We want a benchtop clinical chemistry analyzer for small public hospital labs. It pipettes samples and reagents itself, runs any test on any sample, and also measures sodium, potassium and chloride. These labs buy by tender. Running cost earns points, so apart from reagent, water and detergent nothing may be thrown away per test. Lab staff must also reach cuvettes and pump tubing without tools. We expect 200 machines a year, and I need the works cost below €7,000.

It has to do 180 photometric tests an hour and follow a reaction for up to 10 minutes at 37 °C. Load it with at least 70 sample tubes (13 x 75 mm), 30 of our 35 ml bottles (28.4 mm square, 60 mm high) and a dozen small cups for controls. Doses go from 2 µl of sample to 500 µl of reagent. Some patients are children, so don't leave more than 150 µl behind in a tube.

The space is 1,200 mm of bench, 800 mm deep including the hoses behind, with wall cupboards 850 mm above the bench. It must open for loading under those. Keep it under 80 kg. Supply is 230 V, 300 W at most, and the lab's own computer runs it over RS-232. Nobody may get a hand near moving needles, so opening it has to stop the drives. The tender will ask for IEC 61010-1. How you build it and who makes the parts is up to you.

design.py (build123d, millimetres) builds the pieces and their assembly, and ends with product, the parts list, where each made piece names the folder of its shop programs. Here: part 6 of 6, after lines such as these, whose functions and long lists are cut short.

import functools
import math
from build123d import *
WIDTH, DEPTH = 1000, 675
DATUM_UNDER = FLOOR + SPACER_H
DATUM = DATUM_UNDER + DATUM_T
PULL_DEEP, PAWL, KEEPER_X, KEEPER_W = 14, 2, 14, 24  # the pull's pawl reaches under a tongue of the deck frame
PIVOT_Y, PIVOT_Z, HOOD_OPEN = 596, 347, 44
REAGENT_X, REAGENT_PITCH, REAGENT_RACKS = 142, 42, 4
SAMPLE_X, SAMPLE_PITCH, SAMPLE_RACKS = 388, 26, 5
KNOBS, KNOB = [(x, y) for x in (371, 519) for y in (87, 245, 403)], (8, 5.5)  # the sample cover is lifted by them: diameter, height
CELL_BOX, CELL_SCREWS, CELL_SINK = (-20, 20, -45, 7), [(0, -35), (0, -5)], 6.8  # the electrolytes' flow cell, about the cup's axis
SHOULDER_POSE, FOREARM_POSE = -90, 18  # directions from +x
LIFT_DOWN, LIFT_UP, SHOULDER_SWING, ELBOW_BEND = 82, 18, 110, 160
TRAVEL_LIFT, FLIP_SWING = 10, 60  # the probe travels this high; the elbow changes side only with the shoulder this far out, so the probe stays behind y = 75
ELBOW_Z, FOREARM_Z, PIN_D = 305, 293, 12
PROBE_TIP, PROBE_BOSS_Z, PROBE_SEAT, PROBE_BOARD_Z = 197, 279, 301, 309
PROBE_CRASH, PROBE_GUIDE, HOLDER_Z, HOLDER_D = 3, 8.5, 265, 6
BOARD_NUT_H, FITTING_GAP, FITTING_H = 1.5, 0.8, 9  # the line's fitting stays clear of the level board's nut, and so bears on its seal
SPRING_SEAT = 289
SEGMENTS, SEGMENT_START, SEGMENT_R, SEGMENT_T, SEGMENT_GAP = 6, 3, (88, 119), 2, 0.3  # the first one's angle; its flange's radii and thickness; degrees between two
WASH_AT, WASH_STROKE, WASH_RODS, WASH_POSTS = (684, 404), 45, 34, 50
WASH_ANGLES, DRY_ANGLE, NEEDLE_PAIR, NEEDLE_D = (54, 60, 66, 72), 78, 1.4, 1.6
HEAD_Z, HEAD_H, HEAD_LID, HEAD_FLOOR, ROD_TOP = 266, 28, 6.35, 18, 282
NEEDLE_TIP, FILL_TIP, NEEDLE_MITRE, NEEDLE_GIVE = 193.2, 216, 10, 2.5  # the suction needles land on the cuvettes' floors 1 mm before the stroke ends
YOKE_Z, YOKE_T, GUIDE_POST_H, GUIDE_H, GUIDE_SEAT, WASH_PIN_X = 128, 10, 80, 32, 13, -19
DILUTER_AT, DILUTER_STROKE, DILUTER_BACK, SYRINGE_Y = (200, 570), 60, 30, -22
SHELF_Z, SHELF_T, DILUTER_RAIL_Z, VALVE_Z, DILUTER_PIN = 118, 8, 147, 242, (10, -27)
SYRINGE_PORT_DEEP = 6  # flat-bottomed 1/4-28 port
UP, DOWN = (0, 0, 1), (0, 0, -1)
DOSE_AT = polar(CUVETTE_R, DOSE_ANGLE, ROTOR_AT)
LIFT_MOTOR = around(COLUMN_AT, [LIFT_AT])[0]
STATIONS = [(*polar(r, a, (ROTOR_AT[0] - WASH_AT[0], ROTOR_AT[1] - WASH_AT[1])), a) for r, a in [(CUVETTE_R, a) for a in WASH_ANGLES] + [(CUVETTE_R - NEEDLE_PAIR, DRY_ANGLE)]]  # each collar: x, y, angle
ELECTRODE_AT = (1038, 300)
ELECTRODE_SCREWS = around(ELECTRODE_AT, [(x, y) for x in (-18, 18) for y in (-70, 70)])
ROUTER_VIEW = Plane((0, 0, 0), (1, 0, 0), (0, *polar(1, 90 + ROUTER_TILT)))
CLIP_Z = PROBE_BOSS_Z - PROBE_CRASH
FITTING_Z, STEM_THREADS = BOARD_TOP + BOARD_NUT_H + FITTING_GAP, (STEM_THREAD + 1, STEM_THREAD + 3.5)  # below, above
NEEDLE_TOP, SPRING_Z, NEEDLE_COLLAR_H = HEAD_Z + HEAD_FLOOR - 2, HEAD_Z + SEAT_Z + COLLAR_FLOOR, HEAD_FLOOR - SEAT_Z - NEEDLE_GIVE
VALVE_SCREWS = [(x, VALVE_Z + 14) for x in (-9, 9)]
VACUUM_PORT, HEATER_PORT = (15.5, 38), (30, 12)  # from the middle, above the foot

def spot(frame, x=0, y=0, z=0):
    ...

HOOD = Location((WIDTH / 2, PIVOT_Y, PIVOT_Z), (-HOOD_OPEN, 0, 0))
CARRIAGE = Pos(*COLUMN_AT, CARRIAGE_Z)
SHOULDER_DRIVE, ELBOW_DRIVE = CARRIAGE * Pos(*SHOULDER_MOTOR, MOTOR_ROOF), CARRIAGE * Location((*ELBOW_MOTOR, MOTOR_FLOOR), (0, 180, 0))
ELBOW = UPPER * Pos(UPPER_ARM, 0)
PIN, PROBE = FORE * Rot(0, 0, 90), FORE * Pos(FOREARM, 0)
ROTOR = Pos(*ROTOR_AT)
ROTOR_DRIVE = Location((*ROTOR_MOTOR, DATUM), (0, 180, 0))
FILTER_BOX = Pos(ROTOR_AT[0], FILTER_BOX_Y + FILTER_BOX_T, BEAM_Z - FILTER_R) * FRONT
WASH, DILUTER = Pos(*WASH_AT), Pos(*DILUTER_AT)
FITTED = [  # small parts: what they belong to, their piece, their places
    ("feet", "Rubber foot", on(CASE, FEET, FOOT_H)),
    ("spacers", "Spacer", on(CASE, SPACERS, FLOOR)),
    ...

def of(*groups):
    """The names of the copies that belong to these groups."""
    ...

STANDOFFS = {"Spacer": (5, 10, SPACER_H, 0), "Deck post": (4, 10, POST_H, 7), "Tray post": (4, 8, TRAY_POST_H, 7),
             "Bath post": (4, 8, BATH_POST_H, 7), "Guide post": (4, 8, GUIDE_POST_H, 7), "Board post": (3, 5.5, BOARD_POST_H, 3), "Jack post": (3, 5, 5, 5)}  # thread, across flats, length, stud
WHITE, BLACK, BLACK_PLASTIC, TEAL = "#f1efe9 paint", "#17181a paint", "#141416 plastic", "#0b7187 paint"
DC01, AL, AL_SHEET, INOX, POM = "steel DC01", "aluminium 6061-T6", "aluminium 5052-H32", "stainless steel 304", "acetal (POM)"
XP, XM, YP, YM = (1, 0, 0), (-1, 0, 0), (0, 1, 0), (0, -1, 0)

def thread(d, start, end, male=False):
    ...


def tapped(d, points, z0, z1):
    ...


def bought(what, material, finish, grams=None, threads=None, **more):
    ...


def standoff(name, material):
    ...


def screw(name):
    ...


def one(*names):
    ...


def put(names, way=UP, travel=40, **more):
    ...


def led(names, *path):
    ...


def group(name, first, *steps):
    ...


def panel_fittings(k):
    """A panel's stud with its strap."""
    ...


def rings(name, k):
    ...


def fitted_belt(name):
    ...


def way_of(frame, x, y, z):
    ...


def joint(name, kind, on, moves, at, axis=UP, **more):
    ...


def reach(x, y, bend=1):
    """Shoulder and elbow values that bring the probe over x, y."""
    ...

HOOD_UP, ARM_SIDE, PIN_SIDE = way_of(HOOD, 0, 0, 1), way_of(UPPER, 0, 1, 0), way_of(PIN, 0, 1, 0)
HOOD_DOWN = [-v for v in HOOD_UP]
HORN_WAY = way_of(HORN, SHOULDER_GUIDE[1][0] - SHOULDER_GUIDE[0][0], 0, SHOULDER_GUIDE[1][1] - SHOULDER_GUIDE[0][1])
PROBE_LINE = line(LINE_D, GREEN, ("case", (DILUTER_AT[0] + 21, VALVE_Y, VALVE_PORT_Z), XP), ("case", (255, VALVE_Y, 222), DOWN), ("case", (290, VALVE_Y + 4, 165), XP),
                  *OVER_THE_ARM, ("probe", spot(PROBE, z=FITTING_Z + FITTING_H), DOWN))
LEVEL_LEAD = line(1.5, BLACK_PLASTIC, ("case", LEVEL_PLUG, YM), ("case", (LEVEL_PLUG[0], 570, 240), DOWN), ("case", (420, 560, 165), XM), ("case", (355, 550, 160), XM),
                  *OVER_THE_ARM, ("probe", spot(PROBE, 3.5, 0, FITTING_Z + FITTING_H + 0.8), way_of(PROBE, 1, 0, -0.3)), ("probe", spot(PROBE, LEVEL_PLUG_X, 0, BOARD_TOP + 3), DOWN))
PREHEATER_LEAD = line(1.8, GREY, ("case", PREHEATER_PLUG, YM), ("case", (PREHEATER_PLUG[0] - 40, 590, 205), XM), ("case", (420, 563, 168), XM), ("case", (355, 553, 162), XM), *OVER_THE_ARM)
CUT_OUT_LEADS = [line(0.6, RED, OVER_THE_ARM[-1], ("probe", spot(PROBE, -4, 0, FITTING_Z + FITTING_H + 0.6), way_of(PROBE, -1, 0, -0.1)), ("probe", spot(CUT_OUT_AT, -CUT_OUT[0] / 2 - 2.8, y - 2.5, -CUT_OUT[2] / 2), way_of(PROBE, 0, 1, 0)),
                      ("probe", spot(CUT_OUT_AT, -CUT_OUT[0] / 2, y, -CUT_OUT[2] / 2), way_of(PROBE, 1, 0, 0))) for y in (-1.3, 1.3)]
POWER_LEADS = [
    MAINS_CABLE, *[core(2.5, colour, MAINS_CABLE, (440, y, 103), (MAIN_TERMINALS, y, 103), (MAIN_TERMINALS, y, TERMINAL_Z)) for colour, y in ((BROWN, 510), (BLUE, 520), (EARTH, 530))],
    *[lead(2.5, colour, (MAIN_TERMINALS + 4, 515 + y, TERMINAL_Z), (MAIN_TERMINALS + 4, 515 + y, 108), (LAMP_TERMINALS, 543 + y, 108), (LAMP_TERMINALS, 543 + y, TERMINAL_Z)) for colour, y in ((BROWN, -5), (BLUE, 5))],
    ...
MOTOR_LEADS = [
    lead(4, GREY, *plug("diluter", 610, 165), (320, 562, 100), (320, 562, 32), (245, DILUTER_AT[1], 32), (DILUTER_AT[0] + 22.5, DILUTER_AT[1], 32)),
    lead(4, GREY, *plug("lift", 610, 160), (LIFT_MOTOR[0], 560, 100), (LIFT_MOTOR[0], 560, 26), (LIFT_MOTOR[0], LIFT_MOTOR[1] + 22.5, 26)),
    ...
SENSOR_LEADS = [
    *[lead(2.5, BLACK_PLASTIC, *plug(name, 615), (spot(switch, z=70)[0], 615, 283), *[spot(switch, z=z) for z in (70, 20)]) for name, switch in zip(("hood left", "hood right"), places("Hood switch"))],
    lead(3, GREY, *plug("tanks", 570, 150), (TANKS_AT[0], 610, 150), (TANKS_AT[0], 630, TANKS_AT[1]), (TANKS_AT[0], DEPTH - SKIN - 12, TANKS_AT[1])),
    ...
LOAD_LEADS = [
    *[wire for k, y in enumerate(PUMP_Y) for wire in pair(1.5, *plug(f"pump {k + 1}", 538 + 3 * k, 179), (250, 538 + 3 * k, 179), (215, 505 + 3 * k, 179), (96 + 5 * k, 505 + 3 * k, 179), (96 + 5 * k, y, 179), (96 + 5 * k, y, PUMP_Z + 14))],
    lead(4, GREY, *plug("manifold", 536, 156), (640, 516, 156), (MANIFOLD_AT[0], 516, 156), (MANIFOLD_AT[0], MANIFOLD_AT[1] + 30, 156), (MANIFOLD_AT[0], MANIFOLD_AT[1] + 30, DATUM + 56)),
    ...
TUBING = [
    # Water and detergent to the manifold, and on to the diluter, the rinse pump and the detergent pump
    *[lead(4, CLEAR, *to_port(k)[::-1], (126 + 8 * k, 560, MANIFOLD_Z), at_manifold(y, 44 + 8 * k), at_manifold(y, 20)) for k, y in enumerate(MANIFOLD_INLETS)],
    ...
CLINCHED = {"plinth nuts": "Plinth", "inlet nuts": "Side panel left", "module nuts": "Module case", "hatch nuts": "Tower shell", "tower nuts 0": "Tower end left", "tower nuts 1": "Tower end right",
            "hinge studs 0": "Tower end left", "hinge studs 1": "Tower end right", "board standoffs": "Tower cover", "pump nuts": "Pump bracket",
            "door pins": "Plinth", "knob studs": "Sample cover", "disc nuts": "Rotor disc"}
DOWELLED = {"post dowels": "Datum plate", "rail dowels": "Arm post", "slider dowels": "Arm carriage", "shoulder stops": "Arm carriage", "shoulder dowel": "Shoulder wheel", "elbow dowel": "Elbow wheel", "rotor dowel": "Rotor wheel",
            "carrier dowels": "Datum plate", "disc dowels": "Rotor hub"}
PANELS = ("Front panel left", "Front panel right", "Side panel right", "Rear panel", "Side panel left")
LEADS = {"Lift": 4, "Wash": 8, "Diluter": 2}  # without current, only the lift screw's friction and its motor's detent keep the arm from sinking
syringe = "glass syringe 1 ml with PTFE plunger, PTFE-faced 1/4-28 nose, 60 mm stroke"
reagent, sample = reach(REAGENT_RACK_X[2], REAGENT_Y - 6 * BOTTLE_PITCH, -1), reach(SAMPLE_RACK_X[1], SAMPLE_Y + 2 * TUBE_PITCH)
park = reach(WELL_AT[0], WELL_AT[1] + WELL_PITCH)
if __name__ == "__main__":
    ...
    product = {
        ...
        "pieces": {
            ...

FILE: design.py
            "Well drain": bought("hose barb M5 x 10 for 4 mm tube", "PP", "white plastic", 0.5, [thread(5, (0, 0, 0), (0, 0, -10), True)]),
            "Drain pump": bought("peristaltic pump 24 V 5 W, 100 ml/min", "ABS", "#3a6ea5 plastic", 120),
            "Wash pump": bought("peristaltic dosing pump 24 V 5 W, 60 ml/min", "ABS", "#3a6ea5 plastic", 120),
            "Vacuum pump": bought("diaphragm vacuum pump for air and liquid 24 V 8 W, 6 l/min, -70 kPa", "PPS-GF40", BLACK_PLASTIC, 190,
                                  [thread(5, (-VACUUM_PORT[0], 0, VACUUM_PORT[1]), (6 - VACUUM_PORT[0], 0, VACUUM_PORT[1]))]),
            "Water heater": bought("in-line water heater 24 V 20 W with thermistor and thermal cut-out", "PPSU", "#b9a57c plastic", 110,
                                   [thread(5, (-HEATER_PORT[0], 0, HEATER_PORT[1]), (6 - HEATER_PORT[0], 0, HEATER_PORT[1]))]),
            **{name: bought(f"hose fitting M5 with {barb_count} for 1.3 mm tube", "PP", "white plastic", 1, [thread(5, (0, 0, 0), (0, 0, -5), True)])
               for name, barb_count in (("Rinse branch", "three barbs"), ("Suction branch", "four barbs"), ("Dryer barb", "one barb"))},
            "Bath drain": bought("hose barb M5 x 4.5 for 4 mm tube", "PP", "white plastic", 0.5, [thread(5, (0, 0, 0), (0, 0, -4.5), True)]),
            "Flow cell": bought("flow cell with Na, K, Cl and reference electrodes", "acrylic", "#c9ccd0 plastic", 160, tapped(3, CELL_SCREWS, 0, 6)),
            "Valve manifold": bought("manifold with three isolation solenoid valves 24 V 2.5 W", "PPSU", "#b9a57c plastic", 260),
            "Diluter valve": bought("three-way isolation solenoid valve 24 V 4 W, flat-bottomed 1/4-28 ports", "PPSU", "#b9a57c plastic", 130,
                                    [thread(6.35, (0, 0, 0), (0, 0, SYRINGE_PORT_DEEP))] + [thread(3, (x, DILUTER_BACK - SYRINGE_Y, z - VALVE_Z), (x, DILUTER_BACK - SYRINGE_Y - 7, z - VALVE_Z)) for x, z in VALVE_SCREWS]),
            "Syringe barrel": bought(syringe, "glass", "clear", 12, [thread(6.35, (0, 0, 0), (0, 0, SYRINGE_PORT_DEEP), True)]),
            "Syringe plunger": bought(syringe, "stainless steel 316", "stainless steel", 7, [thread(3, (0, 0, 0), (0, 0, -6), True)]),
            "Electrode unit": bought("electrolyte module with amplifier, two pumps, two valves and calibrant pack, 24 V 10 W", "acrylic", "#c9ccd0 plastic", 850,
                                     tapped(4, [(x - ELECTRODE_AT[0], y - ELECTRODE_AT[1]) for x, y in ELECTRODE_SCREWS], 0, 9)),
            "Bath heater": bought("self-adhesive silicone foil heater 24 V 40 W with thermistor and thermal cut-out", "silicone", "#b5472a plastic", 25),
            "Lamp": bought("halogen lamp 6 V 10 W, prefocused in a 14 mm base", "glass", "nickel", 8), "Lens": bought("quartz lens 12.7, plano-convex, f 15", "glass", "clear"),
            "Filter": bought("interference filter 12.7 x 3, one of 340 to 690 nm", "glass", "#4a5fa8 plastic"), "Photodiode": bought("silicon photodiode, TO-5, quartz window", "steel DC01", "nickel", 1),
            "Sample tube": bought("sample tube 13 x 75", "PS", "clear", prop=True), "Reagent bottle": bought("reagent bottle 35 ml", "HDPE", "#3b3128 plastic", prop=True),
            "Rubber foot": bought("rubber foot 30 x 5 with stud M5 x 10", "rubber", "black rubber", 7, [thread(5, (0, 0, 0), (0, 0, 10), True)]),
            "Segment thumb screw": bought("knurled thumb screw M3 x 8", "stainless steel 303", "stainless steel", None, [thread(3, (0, 0, 0), (0, 0, -8), True)]),
            "Carrier thumb screw": bought("knurled thumb screw M4 x 10", "stainless steel 303", "stainless steel", None, [thread(4, (0, 0, 0), (0, 0, -10), True)]),
            "Knob stud": {"bought": "STUD M3x6", "material": "stainless steel 420", "finish": "stainless steel"},  # hardened, to clinch in stainless sheet; the knobs go on with threadlocker, and stay on
            "Cover knob": bought("knurled knob M3, 8 x 5.5", AL, "black anodised", None, [thread(3, (0, 0, 0.6), (0, 0, KNOB[1] - 0.5))]),
            "Head thumb screw": bought("knurled thumb screw M4 x 25", "stainless steel 303", "stainless steel", None, [thread(4, (0, 0, 0), (0, 0, -25), True)]),
            **{name: standoff(name, "PA6" if name == "Bath post" else "brass") for name in STANDOFFS},
            **{name: screw(name) for _, name, _ in FITTED if " screw M" in name},  # set screws, and screws in what moves, go in with threadlocker
        },
        "bodies": {
            "case": one("Plinth"),
            "hood": one("Hood shell", "Window", "Window seal", "Hood step", "Hood skirt", "Hood trim", "Hood beam", "Beam tape", "Hinge plate-1", "Hinge plate-2", "Hinge hub-1", "Hinge hub-2", "Pivot cap-1", "Pivot cap-2")
                    + of(*[f"{part} {k}" for part in ("hub screws", "cap magnet", "hood block", "block screws", "glide", "hood magnet") for k in (0, 1)]),
            "carriage": one("Arm carriage", "Rail slider", "Lift nut", "Large motor", "Elbow motor", "Shoulder belt", "Elbow belt", "Column bearing outer-1", "Column bearing outer-2", "Home fork-1", "Home fork-2", "Home pin")
                        + of("slider screws", "shoulder motor screws", "elbow motor screws", "shoulder fork screws", "elbow fork screws", "lift nut screws", "slider dowels", "shoulder stops"),
            "upper arm": one("Column", "Upper arm", "Arm lid", "Shoulder guide", "Line sleeve-2", "Shoulder wheel", "Home vane", "Column spacer", "Column circlip", "Link belt", "Belt shoe", "Column bearing inner-1", "Column bearing inner-2",
                             "Shaft bearing outer-1", "Shaft bearing outer-2", "Elbow bearing outer-1", "Elbow bearing outer-2") + of("shoulder wheel screw", "arm hub screws", "shoe screw", "arm lid screws", "shoulder dowel"),
            "elbow shaft": one("Elbow shaft", "Elbow wheel", "Shaft pulley", "Home vane-2", "Shaft shim-1", "Shaft shim-2", "Shaft bearing inner-1", "Shaft bearing inner-2") + of("elbow wheel screw", "shaft pulley screw", "elbow dowel"),
            "forearm": one("Forearm", "Elbow pin", "Pin pulley", "Pin shim", "Elbow bearing inner-1", "Elbow bearing inner-2", "Probe guide pin", "Probe spring") + of("pin pulley screw", "forearm screw", "forearm washer", "pin screw"),
            "probe": one("Probe holder", "Probe stem", "Probe seal-1", "Probe seal-2", "Probe nut", "Probe needle", "Board nut", "Line fitting", "Probe clip", "Level board", "Probe cap", "Preheater cut-out", "Line sleeve"),
            "shoulder motor": one("Large motor shaft", "Shoulder pinion") + of("shoulder pinion screw"),
            "elbow motor": one("Elbow motor shaft", "Elbow pinion") + of("elbow pinion screw"),
            "lift screw": one("Lift screw"),
            "rotor": one("Spindle", "Small circlip", "Spindle bearing inner-1", "Spindle bearing inner-2", "Rotor wheel", "Timing disc", "Rotor hub", "Rotor disc")
                     + of("rotor wheel screw", "rotor hub screw", "disc screws", "disc dowels", "disc nuts", "segments", "segment screws", "rotor dowel"),
            "rotor motor": one("Large motor shaft-2", "Rotor pinion") + of("rotor pinion screw"),
            "wash head": one("Wash yoke", "Wash nut", "Centre rod", "Wash head", "Spring retainer", "Wash head lid", "Head thumb screw", "Home pin-2") + of("wash nut screws", "guide rods", "needle springs", "retainer screws"),
            **{f"needles {k + 1}": of(f"suction {k}", f"fill {k}", f"collar {k}") + one("Drying tip") * (angle == DRY_ANGLE) for k, (_, _, angle) in enumerate(STATIONS)},
            "wash screw": one("Wash screw"),
            "plunger": one("Diluter slider", "Rail slider-2", "Diluter nut", "Syringe plunger", "Diluter pin") + of("diluter slider screws", "diluter nut screws"),
            "diluter screw": one("Diluter screw"),
            "filter wheel": one("Filter wheel", "Filter motor shaft") + of("filters", "filter wheel screw"),
        },
        "joins": [[*one(a, b), how] for a, b, how in [
            ("Tower end left", "Tower shell", "weld"), ("Tower end right", "Tower shell", "weld"), ("Hinge plate-1", "Hood beam", "weld"), ("Hinge plate-2", "Hood beam", "weld"),
            ("Beam tape", "Hood beam", "glue"), ("Beam tape", "Hood shell", "glue"), ("Hood step", "Hood shell", "glue"), ("Hood skirt", "Hood step", "glue"),
            *[row for k, end in enumerate(("Tower end left", "Tower end right")) for row in (
                (*of(f"hood block {k}"), "Hood shell", "glue"), (*of(f"hood block {k}"), "Hood step", "glue"), (*of(f"glide {k}"), "Hood skirt", "glue"),
                (*of(f"hood magnet {k}"), f"Hinge plate-{k + 1}", "glue"), (*of(f"hood switch {k}"), end, "glue"))],
            *[(name, "Pump door", "weld") for name in of("door feet")], ("Panel pull", "Pump door", "snap"), ("Panel pull", "Deck frame", "snap"),
            *[row for bay in ("Reagent", "Sample") for k, end in enumerate(("front", "rear"), 1) for row in ((f"{bay} tray end-{k}", f"{bay} tray", "weld"), (f"{bay} {end} comb", f"{bay} tray end-{k}", "weld"))],
            *[(f"{bay} tray", name, "rests") for bay in ("Reagent", "Sample") for name in of(f"{bay} posts")],
            *[(name, seat, "press") for pins, seat in DOWELLED.items() for name in of(pins)], ("Kerb", "Deck", "glue"), ("Inlet boot", "Mains inlet", "press"), ("Boot tie", "Inlet boot", "tie"), ("Cover insert", "Reaction cover", "press"),
            # Trims and the window's seal are pushed on over a bead of adhesive.
            ("Hood trim", "Hood skirt", "glue"), ("Window seal", "Hood shell", "glue"), ("Window", "Window seal", "glue"),
            *[row for k in (0, 1) for row in ((*of(f"cap magnet {k}"), f"Pivot cap-{k + 1}", "glue"), (*of(f"cap magnet {k}"), of(f"hub screws {k}")[0], "magnet"))],
            *[(name, sheet, "press") for nuts, sheet in CLINCHED.items() for name in of(nuts)], *[(*of(f"stud {k}"), sheet, "weld") for k, sheet in enumerate(PANELS)],
            (*of("stop nut 0"), "Tower end left", "weld"), (*of("stop nut 1"), "Tower end right", "weld"),
            ("Status window", "Front panel right", "glue"), *[(name, "Status window", "glue") for name in of("status lamps")],
            ("Module trim", "Module lid", "glue"), ("Module pull", "Module lid", "glue"), ("Module trim", "Module case", "rests"), ("Module trim", "Side panel right", "rests"),
            *[(name, sheet, "glue") for name, sheet in zip(of("module pegs"), ["Side panel right"] * 2 + ["Module case"] * 2)],
            ("Control rack", "Reagent tray", "rests"), *[(f"Reagent rack-{k}", "Reagent tray", "rests") for k in range(1, REAGENT_RACKS)], *[(f"Sample rack-{k + 1}", "Sample tray", "rests") for k in range(SAMPLE_RACKS)],
            *[(name, "Sample rack-2", "rests") for name in of("tubes")], *[(name, "Reagent rack-2", "rests") for name in of("bottles")],
            *[(name, "Deck frame", "rests") for name in ("Control cover", "Reagent cover nine", "Reagent cover ten-1", "Reagent cover ten-2", "Sample cover", "Reaction cover")],
            *[(name, "Deck", "rests") for name in ("Well", "Injection cup", "Dosing port", "Cleaner cup")], ("Lamp cap disc", "Lamp cap", "glue"),
            *[(f"{name} bearing outer-{k}", seat, "press") for name, seat in (("Column", "Arm carriage"), ("Shaft", "Column"), ("Elbow", "Upper arm"), ("Spindle", "Spindle housing")) for k in (1, 2)],
            # The inner rings are a push fit on their shafts (h6 to j5), which are drawn at the nominal size
            *[(f"{name} bearing inner-{k}", shaft, "press") for name, shaft in (("Column", "Column"), ("Shaft", "Elbow shaft"), ("Elbow", "Elbow pin"), ("Spindle", "Spindle")) for k in (1, 2)],
            ("Home vane-1", "Shoulder wheel", "glue"), ("Home vane-2", "Elbow wheel", "glue"), ("Timing disc", "Rotor wheel", "glue"),
            ("Home pin-1", "Arm carriage", "press"), ("Home pin-2", "Wash yoke", "press"), ("Diluter pin", "Diluter slider", "press"), ("Probe guide pin", "Forearm", "glue"),
            ("Probe needle", "Probe nut", "weld"), ("Probe stem", "Probe holder", "glue"), ("Probe cap", "Level board", "snap"), ("Line sleeve", "Probe cap", "glue"),
            ("Preheater cut-out", "Probe cap", "glue"), ("Line sleeve-2", "Shoulder guide", "glue"),
            ("Bath inner wall", "Bath floor", "weld"), ("Bath outer wall", "Bath floor", "weld"), ("Bath jacket", "Bath outer wall", "glue"), ("Bath heater", "Bath inner wall", "glue"),
            ("Lens", "Lamp block", "glue"), *[(name, "Filter wheel", "glue") for name in of("filters")], ("Photodiode", "Filter cover", "glue"),
            *[(name, "Wash yoke", "glue") for name in of("guide rods") + ["Centre rod"]], ("Small circlip-2", "Rod bush", "snap"),
            *[(name, *of(f"collar {k}"), "glue") for k in range(len(STATIONS)) for name in of(f"suction {k}", f"fill {k}")], ("Drying tip", f"Suction needle-{len(STATIONS)}", "glue"),
        ]],
        "joints": [
            joint("lift", "slide", "case", "carriage", spot(CARRIAGE), range=[-LIFT_DOWN, LIFT_UP]),
            joint("shoulder", "hinge", "carriage", "upper arm", spot(CARRIAGE), range=[-SHOULDER_SWING, SHOULDER_SWING]),
            joint("elbow", "hinge", "upper arm", "forearm", spot(ELBOW, z=ELBOW_Z), range=[bend - FOREARM_POSE + SHOULDER_POSE for bend in (-ELBOW_BEND, ELBOW_BEND)]),
            joint("probe crash", "slide", "forearm", "probe", spot(PROBE, z=PROBE_SEAT), range=[0, PROBE_CRASH]),
            joint("rotor", "hinge", "case", "rotor", spot(ROTOR, z=DATUM)),
            joint("wash lift", "slide", "case", "wash head", spot(WASH, z=YOKE_Z), range=[-WASH_STROKE, 0]),
            *[joint(f"needles {k}", "slide", "wash head", f"needles {k}", spot(WASH, x, y, SPRING_Z), range=[0, NEEDLE_GIVE]) for k, (x, y, _) in enumerate(STATIONS, 1)],
            joint("diluter", "slide", "case", "plunger", spot(DILUTER, z=SHELF_Z), range=[-DILUTER_STROKE / 2, DILUTER_STROKE / 2]),
            joint("filter", "hinge", "case", "filter wheel", spot(FILTER_BOX), YM),
            joint("hood", "hinge", "case", "hood", spot(HOOD), XP, range=[0, HOOD_OPEN], holds_by=one("Hinge hub", "Hinge body")),
            joint("elbow shaft", "hinge", "upper arm", "elbow shaft", spot(CARRIAGE)),
            joint("shoulder motor", "hinge", "carriage", "shoulder motor", spot(SHOULDER_DRIVE)),
            joint("elbow motor", "hinge", "carriage", "elbow motor", spot(ELBOW_DRIVE)),
            joint("rotor motor", "hinge", "case", "rotor motor", spot(ROTOR_DRIVE)),
            *[joint(f"{name} screw", "hinge", "case", f"{name} screw", (*at, DATUM_UNDER)) for name, at in (("lift", LIFT_MOTOR), ("wash", WASH_AT), ("diluter", DILUTER_AT))],
        ],
        "stops": [
            {"joint": "hood", "at": 0, "between": one("Hinge plate", *of("hood stop 0"))}, {"joint": "hood", "at": HOOD_OPEN, "between": one("Hood trim", "Deck")},
            {"joint": "probe crash", "at": 0, "between": one("Probe holder", "Forearm")}, {"joint": "probe crash", "at": PROBE_CRASH, "between": one("Probe clip", "Forearm")},
            *[{"joint": "shoulder", "at": side * SHOULDER_SWING, "between": [*of("shoulder dowel"), pin]} for side, pin in zip((-1, 1), of("shoulder stops"))],
            *[{"joint": f"needles {k}", "at": at, "between": one(f"Needle collar-{k}", end)} for k in range(1, len(STATIONS) + 1) for at, end in ((0, "Wash head"), (NEEDLE_GIVE, "Spring retainer"))],
        ],
        "couples": [
            {"follows": "shoulder motor", "drive": "shoulder", "between": one("Shoulder pinion", "Shoulder wheel"), "belt": "Shoulder belt-1"},
            {"follows": "elbow shaft", "drive": "elbow", "between": one("Shaft pulley", "Pin pulley"), "belt": "Link belt-1"},
            {"follows": "elbow motor", "drive": "elbow shaft", "between": one("Elbow pinion", "Elbow wheel"), "belt": "Elbow belt-1"},
            {"follows": "rotor motor", "drive": "rotor", "between": one("Rotor pinion", "Rotor wheel"), "belt": "Rotor belt-1"},
            *[{"follows": f"{name.lower()} screw", "drive": drive, "ratio": -360 / LEADS[name], "between": one(f"{name} screw", f"{name} nut"), "unit": True}
              for name, drive in (("Lift", "lift"), ("Wash", "wash lift"), ("Diluter", "diluter"))],
        ],
        "followers": [{"joint": f"needles {k}", "between": [f"Suction needle-{k}", f"Cuvette segment-{round((angle - SEGMENT_START) * SEGMENTS / 360) + 1}"], "toward": -1} for k, (_, _, angle) in enumerate(STATIONS, 1)],
        "springs": [{"copy": "Probe spring-1", "from": ["forearm", spot(PROBE, z=SPRING_SEAT)], "to": ["probe", spot(PROBE, z=CLIP_Z)]},
                    *[{"copy": f"Needle spring-{k}", "from": ["wash head", spot(WASH, x, y, HEAD_Z + HEAD_FLOOR)], "to": [f"needles {k}", spot(WASH, x, y, SPRING_Z)]} for k, (x, y, _) in enumerate(STATIONS, 1)]],
        # The arm finds itself where it stands, and runs to no stop. It rises to the lift's gate; then both motors swing it as one piece, 7.5 degrees toward the shoulder's middle
        # and 15 back. Each fork has then seen three whole widths of its vane's code, which give the shoulder's angle and the forearm's heading, and so the bend. At work,
        # a vane's edge that comes at the wrong step tells of a stall or a sideways knock, and stops the arm. It parks at the top of its lift over the well, clear of covers and racks.
        # Rated torques are what a 6 mm belt carries on the wheel, or what the motor gives at full speed through its gearing, whichever is less.
        "drives": [
            {"joint": "lift", "by": one("Lift motor", "Lift screw"), "rated": 90, "peak": 130, "speed": 80},
            {"joint": "shoulder", "by": one("Large motor", "Large motor shaft"), "rated": 0.7, "peak": 1.4, "speed": 180},
            {"joint": "elbow", "by": one("Elbow motor", "Elbow motor shaft"), "rated": 0.25, "peak": 0.5, "speed": 240, "with": "shoulder"},
            {"joint": "rotor", "by": one("Large motor-2", "Large motor shaft-2"), "rated": 1, "peak": 1.6, "speed": 180},
            {"joint": "wash lift", "by": one("Wash motor", "Wash screw"), "rated": 55, "peak": 80, "speed": 60},
            {"joint": "diluter", "by": one("Diluter motor", "Diluter screw"), "rated": 100, "peak": 150, "speed": 30},
            {"joint": "filter", "by": one("Filter motor", "Filter motor shaft"), "rated": 0.03, "peak": 0.06, "speed": 360},
        ],
        # The two dowel holes of each of these pairs are reamed through both pieces, and the upper piece's are then opened to a slip fit; the two stay a pair.
        "tolerances": {"together": [["Rotor disc", "Rotor hub"], ["Arm post", "Datum plate"]]},
        "tools": [{"on": "Probe needle-1", "at": spot(PROBE, z=PROBE_TIP), "payload_kg": 0.001}],
        # Rails: 230 V from the fused, switched inlet to both supplies, earthed at the datum plate. Each screwed panel has its earth strap; plinth, deck, tower and module are earthed
        # through their screws, on lands masked from the powder; only 24 V lies behind the pump door. 24 V 8.8 A from the main supply to both boards (7.7 A at most), 6 V 4 A from the lamp supply to the lamp (1.7 A),
        # 5 V 0.5 A from each board's converter to logic and sensors.
        # Controller: one A4988 driver (set to 1 A a phase, the filter's to 0.7 A) and one four-core motor lead each for lift, shoulder, elbow, rotor, wash, diluter and filter; one input and one sensor lead
        # each for six home sensors, the level board (liquid and crash)
        # Pump board: one low-side switch and one load lead each for three pumps (0.2 A), two vacuum pumps (0.35 A), four valves (0.1 to 0.2 A), two fans (0.1 A), the bath heater
        # (1.7 A), the water heater (0.8 A) and the preheater (0.3 A), each with its thermistor, and a thermal cut-out in series; three status lamps; four inputs from the tank socket, for the floats in
        # the water, detergent and waste cans; 24 V and data to the electrolyte module. There is no stop button: the mains switch cuts the drives.
        # Leads and tubes are tied to the posts; those to the carriage hang free from the tower, with room for its stroke. Their ties, plugs and hose clips aren't drawn
        "cables": [PROBE_LINE, LEVEL_LEAD, PREHEATER_LEAD, *CUT_OUT_LEADS, *POWER_LEADS, *MOTOR_LEADS, *SENSOR_LEADS, *LOAD_LEADS, *TUBING],
        "order": [
            group("shoulder wheel", "Shoulder wheel", put(of("shoulder dowel"), DOWN, 12), put("Home vane", DOWN, 12)),
            # The elbow shaft's lower bearing is pressed on by its inner ring, to a depth stop, and then into the column by its outer ring.
            # The upper bearing follows under a flat sleeve that bears on both its rings, with shaft and column each backed.
            group("elbow shaft", "Elbow shaft", put(rings("Shaft", 1), DOWN, 30)),
            group("column", "Column", put("@shoulder wheel", DOWN, 55), put(of("shoulder wheel screw"), ARM_SIDE, 15), put("Column spacer", DOWN, 45),
                  put("@elbow shaft", DOWN, 240), put(rings("Shaft", 2), UP, 30)),
            group("elbow wheel", "Elbow wheel", put(of("elbow dowel"), DOWN, 15), put("Home vane-2", UP, 10)),
            # The column is pressed into its upper bearing over a tube anvil, which reaches the inner ring through the empty lower seat.
            # The lower bearing follows under a flat sleeve that bears on both its rings, with column and carriage each backed.
            group("carriage", "Arm carriage", put(of("slider dowels"), XM, 10), put(of("shoulder stops") + ["Home pin"], UP, 20),
                  put(rings("Column", 2), UP, 10), put("@column", UP, 70), put(rings("Column", 1), DOWN, 15), put("Column circlip", DOWN, 25)),
            group("shoulder drive", ["Large motor", "Large motor shaft"], put("Shoulder pinion", UP, 20), put(of("shoulder pinion screw"), YP, 10)),
            group("elbow drive", ["Elbow motor", "Elbow motor shaft"], put("Elbow pinion", DOWN, 20), put(of("elbow pinion screw"), YP, 10)),
            group("arm drive", "Arm post", put(of("rail dowels"), XM, 15), put(["Rail", "Rail slider"], XP), put(of("lift rail screws")[:3] + of("lift rail screws")[5:], XP, 15),
                  put(of("lift rail screws")[3:5], XP, 15, aside={"Rail slider-1": [0, 0, -60]}), put("@carriage", XP), put(of("slider screws"), XP, 15), put("Shaft shim", DOWN, 20),
                  put("@elbow wheel", DOWN, 20), put(of("elbow wheel screw"), ARM_SIDE, 15), put("@elbow drive", UP, 70), put(of("elbow motor screws"), DOWN, 20),
                  put("@shoulder drive", DOWN, 70), put(of("shoulder motor screws"), UP, 15), fitted_belt("Shoulder belt"), fitted_belt("Elbow belt"),
                  put("Home fork-1", YM, 20), put(of("shoulder fork screws"), UP, 15), put("Home fork-2", YM, 20), put(of("elbow fork screws"), DOWN, 15)),
            # The spindle's lower bearing is pressed on by its inner ring, just past the circlip's groove, and then into the housing by its outer ring.
            # The upper bearing follows under a flat sleeve that bears on both its rings, with spindle and housing each backed.
            group("spindle shaft", "Spindle", put(rings("Spindle", 1), DOWN, 45), put("Small circlip", DOWN, 25)),
            group("spindle", "Spindle housing", put("@spindle shaft", DOWN, 130), put(rings("Spindle", 2), UP, 45)),

            group("rotor wheel", "Rotor wheel", put(of("rotor dowel"), DOWN, 15), put("Timing disc", UP, 10)),
            group("rotor drive", ["Large motor-2", "Large motor shaft-2"], put("Rotor pinion", DOWN, 20), put(of("rotor pinion screw"), YP, 10)),
            group("bath", "Bath floor", put("Bath inner wall"), put("Bath outer wall"), put("Bath jacket"), put("Bath heater"), put("Bath drain", DOWN, 10)),
            group("lamp", "Lamp block", put("Lens", YP, 10), put("Lamp", YM, 30), put(of("lamp screw"), UP, 10)),
            group("filter wheel", "Filter wheel", put(of("filters"), YM, 8)),
            group("filter unit", "Filter cover", put(["Filter motor", "Filter motor shaft"], YP, 30), put(of("filter motor screws"), YM, 10), put("@filter wheel", YM, 20), put(of("filter wheel screw"), UP, 10), put("Filter box", YM, 25),
                  put(of("filter cover screws"), YP, 15), put("Photodiode", YP, 10), put(of("amplifier posts"), YP, 10), put("Photometer board", YP, 10), put(of("amplifier screws"), YP, 10)),
            group("wash yoke", "Wash yoke", put(of("guide rods"), UP, 15), put("Home pin-2", UP, 15)),
            group("wash guide", "Wash guide", put("Home gate-2", DOWN, 10), put(of("wash gate screws"), DOWN, 10)),
            group("syringe", "Diluter valve", put(["Syringe barrel", "Syringe plunger"], DOWN, 12)),
            group("diluter", "Diluter plate", put(["Rail-2", "Rail slider-2"], YM), put(of("diluter rail screws")[:2] + of("diluter rail screws")[4:], YM, 15),
                  put(of("diluter rail screws")[2:4], YM, 15, aside={"Rail slider-2": [0, 0, 55]}), put("Diluter slider", YM), put(of("diluter slider screws"), YM, 12), put("Diluter pin", DOWN, 12),
                  put("@syringe", UP, 12), put(of("valve screws"), YP, 20)),
            group("pumps", "Pump bracket", put(of("pump nuts"), XP, 6), put(of("pumps"), XM, 55), put(of("pump screws"), XM, 10)),
            group("rotor hub", "Rotor hub", put(of("disc dowels"), UP, 12)),
            group("rotor disc", "Rotor disc", put(of("disc nuts"), DOWN, 6)),
            group("supplies", "Supply plate", put(["Main supply", "Lamp supply"], UP, 20), put(of("supply screws"), DOWN, 10)),
            group("works", "Datum plate", put(of("post dowels", "carrier dowels"), UP, 14), put("@arm drive", UP, 50), put(of("arm post screws"), UP, 25), put(["Lift motor", "Lift screw", "Lift nut"], DOWN, 130), put(of("lift nut screws"), UP, 14),
                  put(["Wash motor", "Wash screw", "Wash nut"], DOWN, 85), put(["Diluter motor", "Diluter screw", "Diluter nut"], DOWN, 110), put(of("screw motor screws"), UP, 15),
                  put("Home gate-3", UP, 15), put(of("diluter gate screws"), UP, 10), put("@diluter", UP, 60), put(of("diluter nut screws"), UP, 15),
                  put("@spindle", UP, 40), put(of("housing screws"), UP, 130), put("@rotor hub", UP, 30), put(of("rotor hub screw"), XP, 15), put("@rotor wheel", DOWN, 20), put(of("rotor wheel screw"), XP, 12), put("@rotor drive", UP, 40),
                  put(of("rotor motor washers"), DOWN, 6), put(of("rotor motor screws"), DOWN, 18),
                  fitted_belt("Rotor belt"), put("Home fork-3", XM, 20), put(of("rotor fork screws"), DOWN, 15),
                  put(of("vacuum pumps") + ["Water heater"], UP, 20), put(of("unit screws"), UP, 15), put(["Suction branch", "Dryer barb", "Rinse branch"], XM, 8),
                  put(of("bath posts"), UP, 12), put("@bath", UP, 60), put(of("bath screws"), UP, 50), put("@lamp", UP, 20), put("@filter unit", UP, 120), put(of("under screws"), DOWN, 20),
                  put("@rotor disc", UP, 15), put(of("disc screws"), UP, 15), put(of("segments")[:-1], UP, 40), put(of("segment screws")[:-2], UP, 12),
                  put("@wash yoke", UP, 20), put(of("wash nut screws"), UP, 18), put("Centre rod", UP, 20), put(of("guide posts"), UP, 12), put("@wash guide", UP, 150), put(of("guide screws"), UP, 45),
                  put("@pumps", UP, 20), put(of("pump foot screws"), UP, 12), put("Valve manifold", UP, 20), put(of("manifold screws"), UP, 15),
                  put("@supplies", UP, 20), put("Supply cover", UP, 50), put(of("supply cover screws"), UP, 12),
                  *[put(of(layer), UP, 12) for layer in ("lower earth washers", "earth terminals", "upper earth washers", "earth screws")],
                  put(of("Reagent posts", "Sample posts", "posts"), UP, 12)),
            group("flow cell", "Cell carrier", put("Flow cell", UP, 10), put(of("cell screws"), DOWN, 10)),
            *[group(f"{bay} tray", f"{bay} tray", put(f"{bay} tray end-1", YM, 10), put(f"{bay} tray end-2", YP, 10), put(f"{bay} front comb", YP, 10), put(f"{bay} rear comb", YM, 10)) for bay in ("Reagent", "Sample")],
            group("sample cover", "Sample cover", put(of("knob studs"), DOWN, 8), put(of("knobs"), UP, 8)),
            group("pump door", "Pump door", put(of("door feet"), XP, 40), put("Panel pull", UP, 18)),
            group("frame", "Deck frame", put("Home gate", DOWN, 10), put(of("lift gate screws"), DOWN, 10)),
            group("front left", "Front panel left", *panel_fittings(0)),
            group("front right", "Front panel right", *panel_fittings(1), put("Status window", YP, 12), put(of("status lamps"), YP, 12)),
            group("left side", "Side panel left", put(of("inlet nuts"), XP, 6), *panel_fittings(4), put("Mains inlet", XM, 50), put(of("inlet screws"), XM, 12), put("Inlet boot", XP, 40), {"put": one("Boot tie"), "in_place": "tied"}),
            group("module", "Module case", put(of("module nuts"), XP, 6), put("Electrode unit", XM, 80), put(of("electrode screws"), DOWN, 12)),
            group("right side", "Side panel right", *panel_fittings(2), put("Grommet", XP, 10), put("@module", XP, 20), put(of("module screws"), XM, 10), put(of("module pegs"), UP, 6)),
            group("rear", "Rear panel", *panel_fittings(3), put(of("fans"), YM, 50), put(of("fan screws"), YP, 14), put(of("ports"), YP, 25), put(of("port nuts"), YM, 25), put(["Serial socket", "Tank socket"], YM, 12), put(of("jack posts"), YP, 10)),
            group("well", "Well", put("Well drain", DOWN, 15)),
            group("wash plate", "Wash plate", put("Rod bush", UP, 10), put("Small circlip-2", DOWN, 8)),
            *[group(f"needles {k}", of(f"collar {k}"), put(of(f"suction {k}", f"fill {k}"), DOWN, 12)) for k in range(len(STATIONS))],
            group("wash head", "Wash head", put([f"@needles {k}" for k in range(len(STATIONS))], UP, 105), put(of("needle springs"), UP, 20), put("Spring retainer", UP, 12), put(of("retainer screws"), UP, 20), put("Drying tip", DOWN, 18)),
            group("needle", "Probe nut", put("Probe needle", DOWN, 6), put("Probe seal", UP, 8)),
            group("line fitting", "Line fitting", put("Probe seal-2", DOWN, 8)),
            group("probe cap", "Probe cap", led("Preheater cut-out", (0, 0, -4), way_of(PROBE, 0, -3, 0), (0, 0, -16)), put("Line sleeve", way_of(PROBE, -1, 0, 0), 10)),
            group("probe", "Probe holder", put("Probe stem", UP, 60), put("Level board", UP, 10), put("Board nut", UP, 8), put("@line fitting", UP, 8), put("@probe cap", UP, 18)),
            group("forearm", "Forearm", put("Probe guide pin", UP, 10), put("@probe", UP, 95), put("Probe spring", DOWN, 80), put("Probe clip", way_of(PROBE, -1, 0, 0), 12),
                  put("@needle", DOWN, 8)),
            # The bare elbow pin is pressed into its lower bearing over a tube anvil, which reaches the inner ring through the empty upper seat.
            # The upper bearing follows under a flat sleeve that bears on both its rings, with pin and link each backed.
            group("arm", "Upper arm", put(rings("Elbow", 1), DOWN, 10), put("Elbow pin", DOWN, 35), put(rings("Elbow", 2), UP, 25), put("Pin shim", UP, 25), put("Pin pulley", UP, 25), put(of("pin pulley screw"), PIN_SIDE, 16),
                  put("Belt shoe", UP, 20), put(of("shoe screw"), UP, 22), put("@forearm", DOWN, 50), put(of("forearm washer"), DOWN, 6), put(of("pin screw"), DOWN, 12), put(of("forearm screw"), PIN_SIDE, 12)),
            *[group(f"tower end {k}", name, put(of(f"tower nuts {k}"), YM, 6), put(of(f"hinge studs {k}"), [-v for v in way], 14), put(of(f"stop nut {k}"), way, 10)) for k, (name, way) in enumerate((("Tower end left", XP), ("Tower end right", XM)))],
            group("tower", "Tower shell", put(of("hatch nuts"), YP, 6), put("@tower end 0", XM, 30), put("@tower end 1", XP, 30), *[step for k, side in enumerate((1, -1)) for step in (
                led([f"Hinge body-{k + 1}", f"Hinge hub-{k + 1}"], (30 * side, 0, 0), (0, 0, -200)), led(of(f"hinge nuts {k}", f"hood switch {k}"), (30 * side, 0, 0), (0, 0, -200)))],
                  put("Service panel", YM, 10), put(of("hatch screws"), YM, 8)),
            group("boards", "Tower cover", put(of("board standoffs"), YP, 12), put(["Controller board", "Pump board"], YM, 10), put(of("board screws"), YM, 10)),
            group("hood frame", "Hood beam", put("Hinge plate-1", XM, 10), put("Hinge plate-2", XP, 10), put("Beam tape", HOOD_UP, 6),
                  *[step for k, (out, into) in enumerate(((XM, XP), (XP, XM))) for step in (put(of(f"hood block {k}"), out, 6), put(of(f"block screws {k}", f"hood magnet {k}"), into, 15))]),
            group("hood", "Hood shell", put("Window seal", HOOD_UP, 30), put("Window", way_of(HOOD, *ROUTER_VIEW.z_dir), 30), put("@hood frame", HOOD_DOWN, 180), put("Hood step", HOOD_DOWN, 10), put("Hood skirt", HOOD_DOWN, 10),
                  put("Hood trim", HOOD_DOWN, 20), put(of("glide 0"), XP, 6), put(of("glide 1"), XM, 6)),
            group("module lid", "Module lid", put("Module trim", DOWN, 20), put("Module pull", YM, 10)),
            *[group(f"cap {k}", f"Pivot cap-{k + 1}", put(of(f"cap magnet {k}"), way, 8)) for k, way in enumerate((XP, XM))],
            group("reaction cover", "Reaction cover", put("Cover insert", UP, 6), put("Lamp cap", UP, 10), put(of("lamp cap screw"), UP, 12), put("Lamp cap disc", UP, 10)),
            {"put": one("Plinth")}, put(of("plinth nuts"), UP, 6), put(of("door pins"), DOWN, 12), put(of("floor covers"), DOWN, 6), put(of("floor cover screws"), DOWN, 8), put(of("spacers"), UP, 50), put(of("feet", "floor screws"), DOWN, 15), put("@works", UP, 60), put(of("datum screws"), UP, 20),
            put("@frame", UP, 170), put(of("frame screws"), UP, 15),
            put("Front corner-1", (-1, -1, 0), 60), put("Front corner-2", (1, -1, 0), 60), put("Rear corner-1", (1, 1, 0), 60), put("Rear corner-2", (-1, 1, 0), 60),
            put("Deck", UP, 160), put(of("deck screws"), UP, 10), put("Kerb", UP, 90),
            put("@Reagent tray", UP, 85), put("@Sample tray", UP, 85),
            put(["Control rack", *[f"Reagent rack-{k}" for k in range(1, REAGENT_RACKS)], *[f"Sample rack-{k + 1}" for k in range(SAMPLE_RACKS)]], UP, 100), put(of("tubes", "bottles"), UP, 100),
            put(["Control cover", "Reagent cover nine", "Reagent cover ten-1", "Reagent cover ten-2", "@sample cover"], UP, 15),
            put("@wash plate", UP, 100), put(of("wash plate screws"), UP, 12), put("@wash head", UP, 40), put("Wash head lid", UP, 10), put("Head thumb screw", UP, 30),
            put("Collar", UP, 150), put(of("collar screws"), UP, 45), put("Deck guide", UP, 20), put(of("deck guide screws"), UP, 12),
            put("@arm", UP, 50), put(of("arm hub screws"), ARM_SIDE, 8), put("Shaft shim-2", UP, 25), put("Shaft pulley", UP, 25), put(of("shaft pulley screw"), ARM_SIDE, 16),
            put("Link belt", UP, 12), put("Arm lid", UP, 10), put("Shoulder guide", UP, 10), put(of("arm lid screws"), UP, 12), put("Line sleeve-2", HORN_WAY, 12),
            put("@tower", UP, 110), led(of("tower screws")[:2], (0, 0, 20), (20, 0, 0), (0, 160, 0)), led(of("tower screws")[2:], (0, 0, 20), (-20, 0, 0), (0, 160, 0)),
            put("@hood", (0, 0, 1), 200), put(of("hub screws 0"), XM, 30), put(of("hub screws 1"), XP, 30),
            *[led(of(f"hood stop {k}"), (40 * side, 0, 0), (0, 0, -60), (0, 170, 0)) for k, side in enumerate((1, -1))], put("@cap 0", XM, 20), put("@cap 1", XP, 20),
            put("@boards", YP, 30), put(of("tower cover screws"), YP, 10),
            # What wears, or comes off for service, goes in last, with deck, arm, tower and hood in place.
            put("@flow cell", YM, 240), put("Carrier thumb screw", UP, 12),
            put("@front left", YM, 60), put("@front right", YM, 60), put("@left side", XM, 70), put("@right side", XP, 60), put("@rear", YP, 60), put(of("case screws"), DOWN, 10), put(of("top screws"), UP, 10),
            led("@pump door", (0, 0, PULL_DEEP + 1), (-60, 0, 0)), put("@module lid", UP, 60),
            put(of("segments")[-1:], UP, 50), put(of("segment screws")[-2:], UP, 25), put("@reaction cover", UP, 15),
            put(["@well", "Injection cup", "Dosing port", "Cleaner cup"], UP, 70),
        ],
        "show": [  # one test under the shut hood: reagent, sample, dose and rinse, while the cuvettes are washed and read; then the arm parks for loading
            {"move": {"hood": HOOD_OPEN}, "seconds": 1},
            {"move": {"lift": TRAVEL_LIFT, "shoulder": -FLIP_SWING, "wash lift": -WASH_STROKE, "diluter": 25}, "seconds": 0.8}, {"move": {"elbow": reagent["elbow"]}, "seconds": 0.9}, {"move": reagent, "seconds": 0.5},
            {"move": {"lift": -50, "wash lift": 0}, "seconds": 0.8}, {"move": {"diluter": 10, "filter": 120}, "seconds": 0.5}, {"move": {"lift": TRAVEL_LIFT}, "seconds": 0.8},
            {"move": {"shoulder": FLIP_SWING + 20}, "seconds": 0.4}, {"move": {"elbow": sample["elbow"], "rotor": 180}, "seconds": 1}, {"move": sample, "seconds": 0.4},
            {"move": {"lift": -80}, "seconds": 1.2}, {"move": {"diluter": 8, "filter": 200}, "seconds": 0.3}, {"move": {"lift": TRAVEL_LIFT}, "seconds": 1.2},
            {"move": reach(*DOSE_AT), "seconds": 0.4}, {"move": {"lift": -38}, "seconds": 0.6}, {"move": {"diluter": 25}, "seconds": 0.6}, {"move": {"lift": TRAVEL_LIFT}, "seconds": 0.6},
            {"move": {**park, "rotor": 360, "filter": 360}, "seconds": 1}, {"move": {"lift": -42}, "seconds": 0.7}, {"move": {"diluter": 0}, "seconds": 0.9}, {"move": {"lift": LIFT_UP}, "seconds": 0.8},
            {"move": {"hood": 0}, "seconds": 1},
        ],
        "spec": {"size": [None, DEPTH, None], "grams": 70000, "volts": 230, "watts": 300, "hot": {"Bath heater-1": 45, "Water heater-1": 45, "Preheater cut-out-1": 60},
                 "flows": [{"of": "water", "bar": 1, "in": spot(PROBE, z=FITTING_Z + FITTING_H - 1), "out": spot(PROBE, z=PROBE_TIP + 1), "bore": 0.5}]},
    }
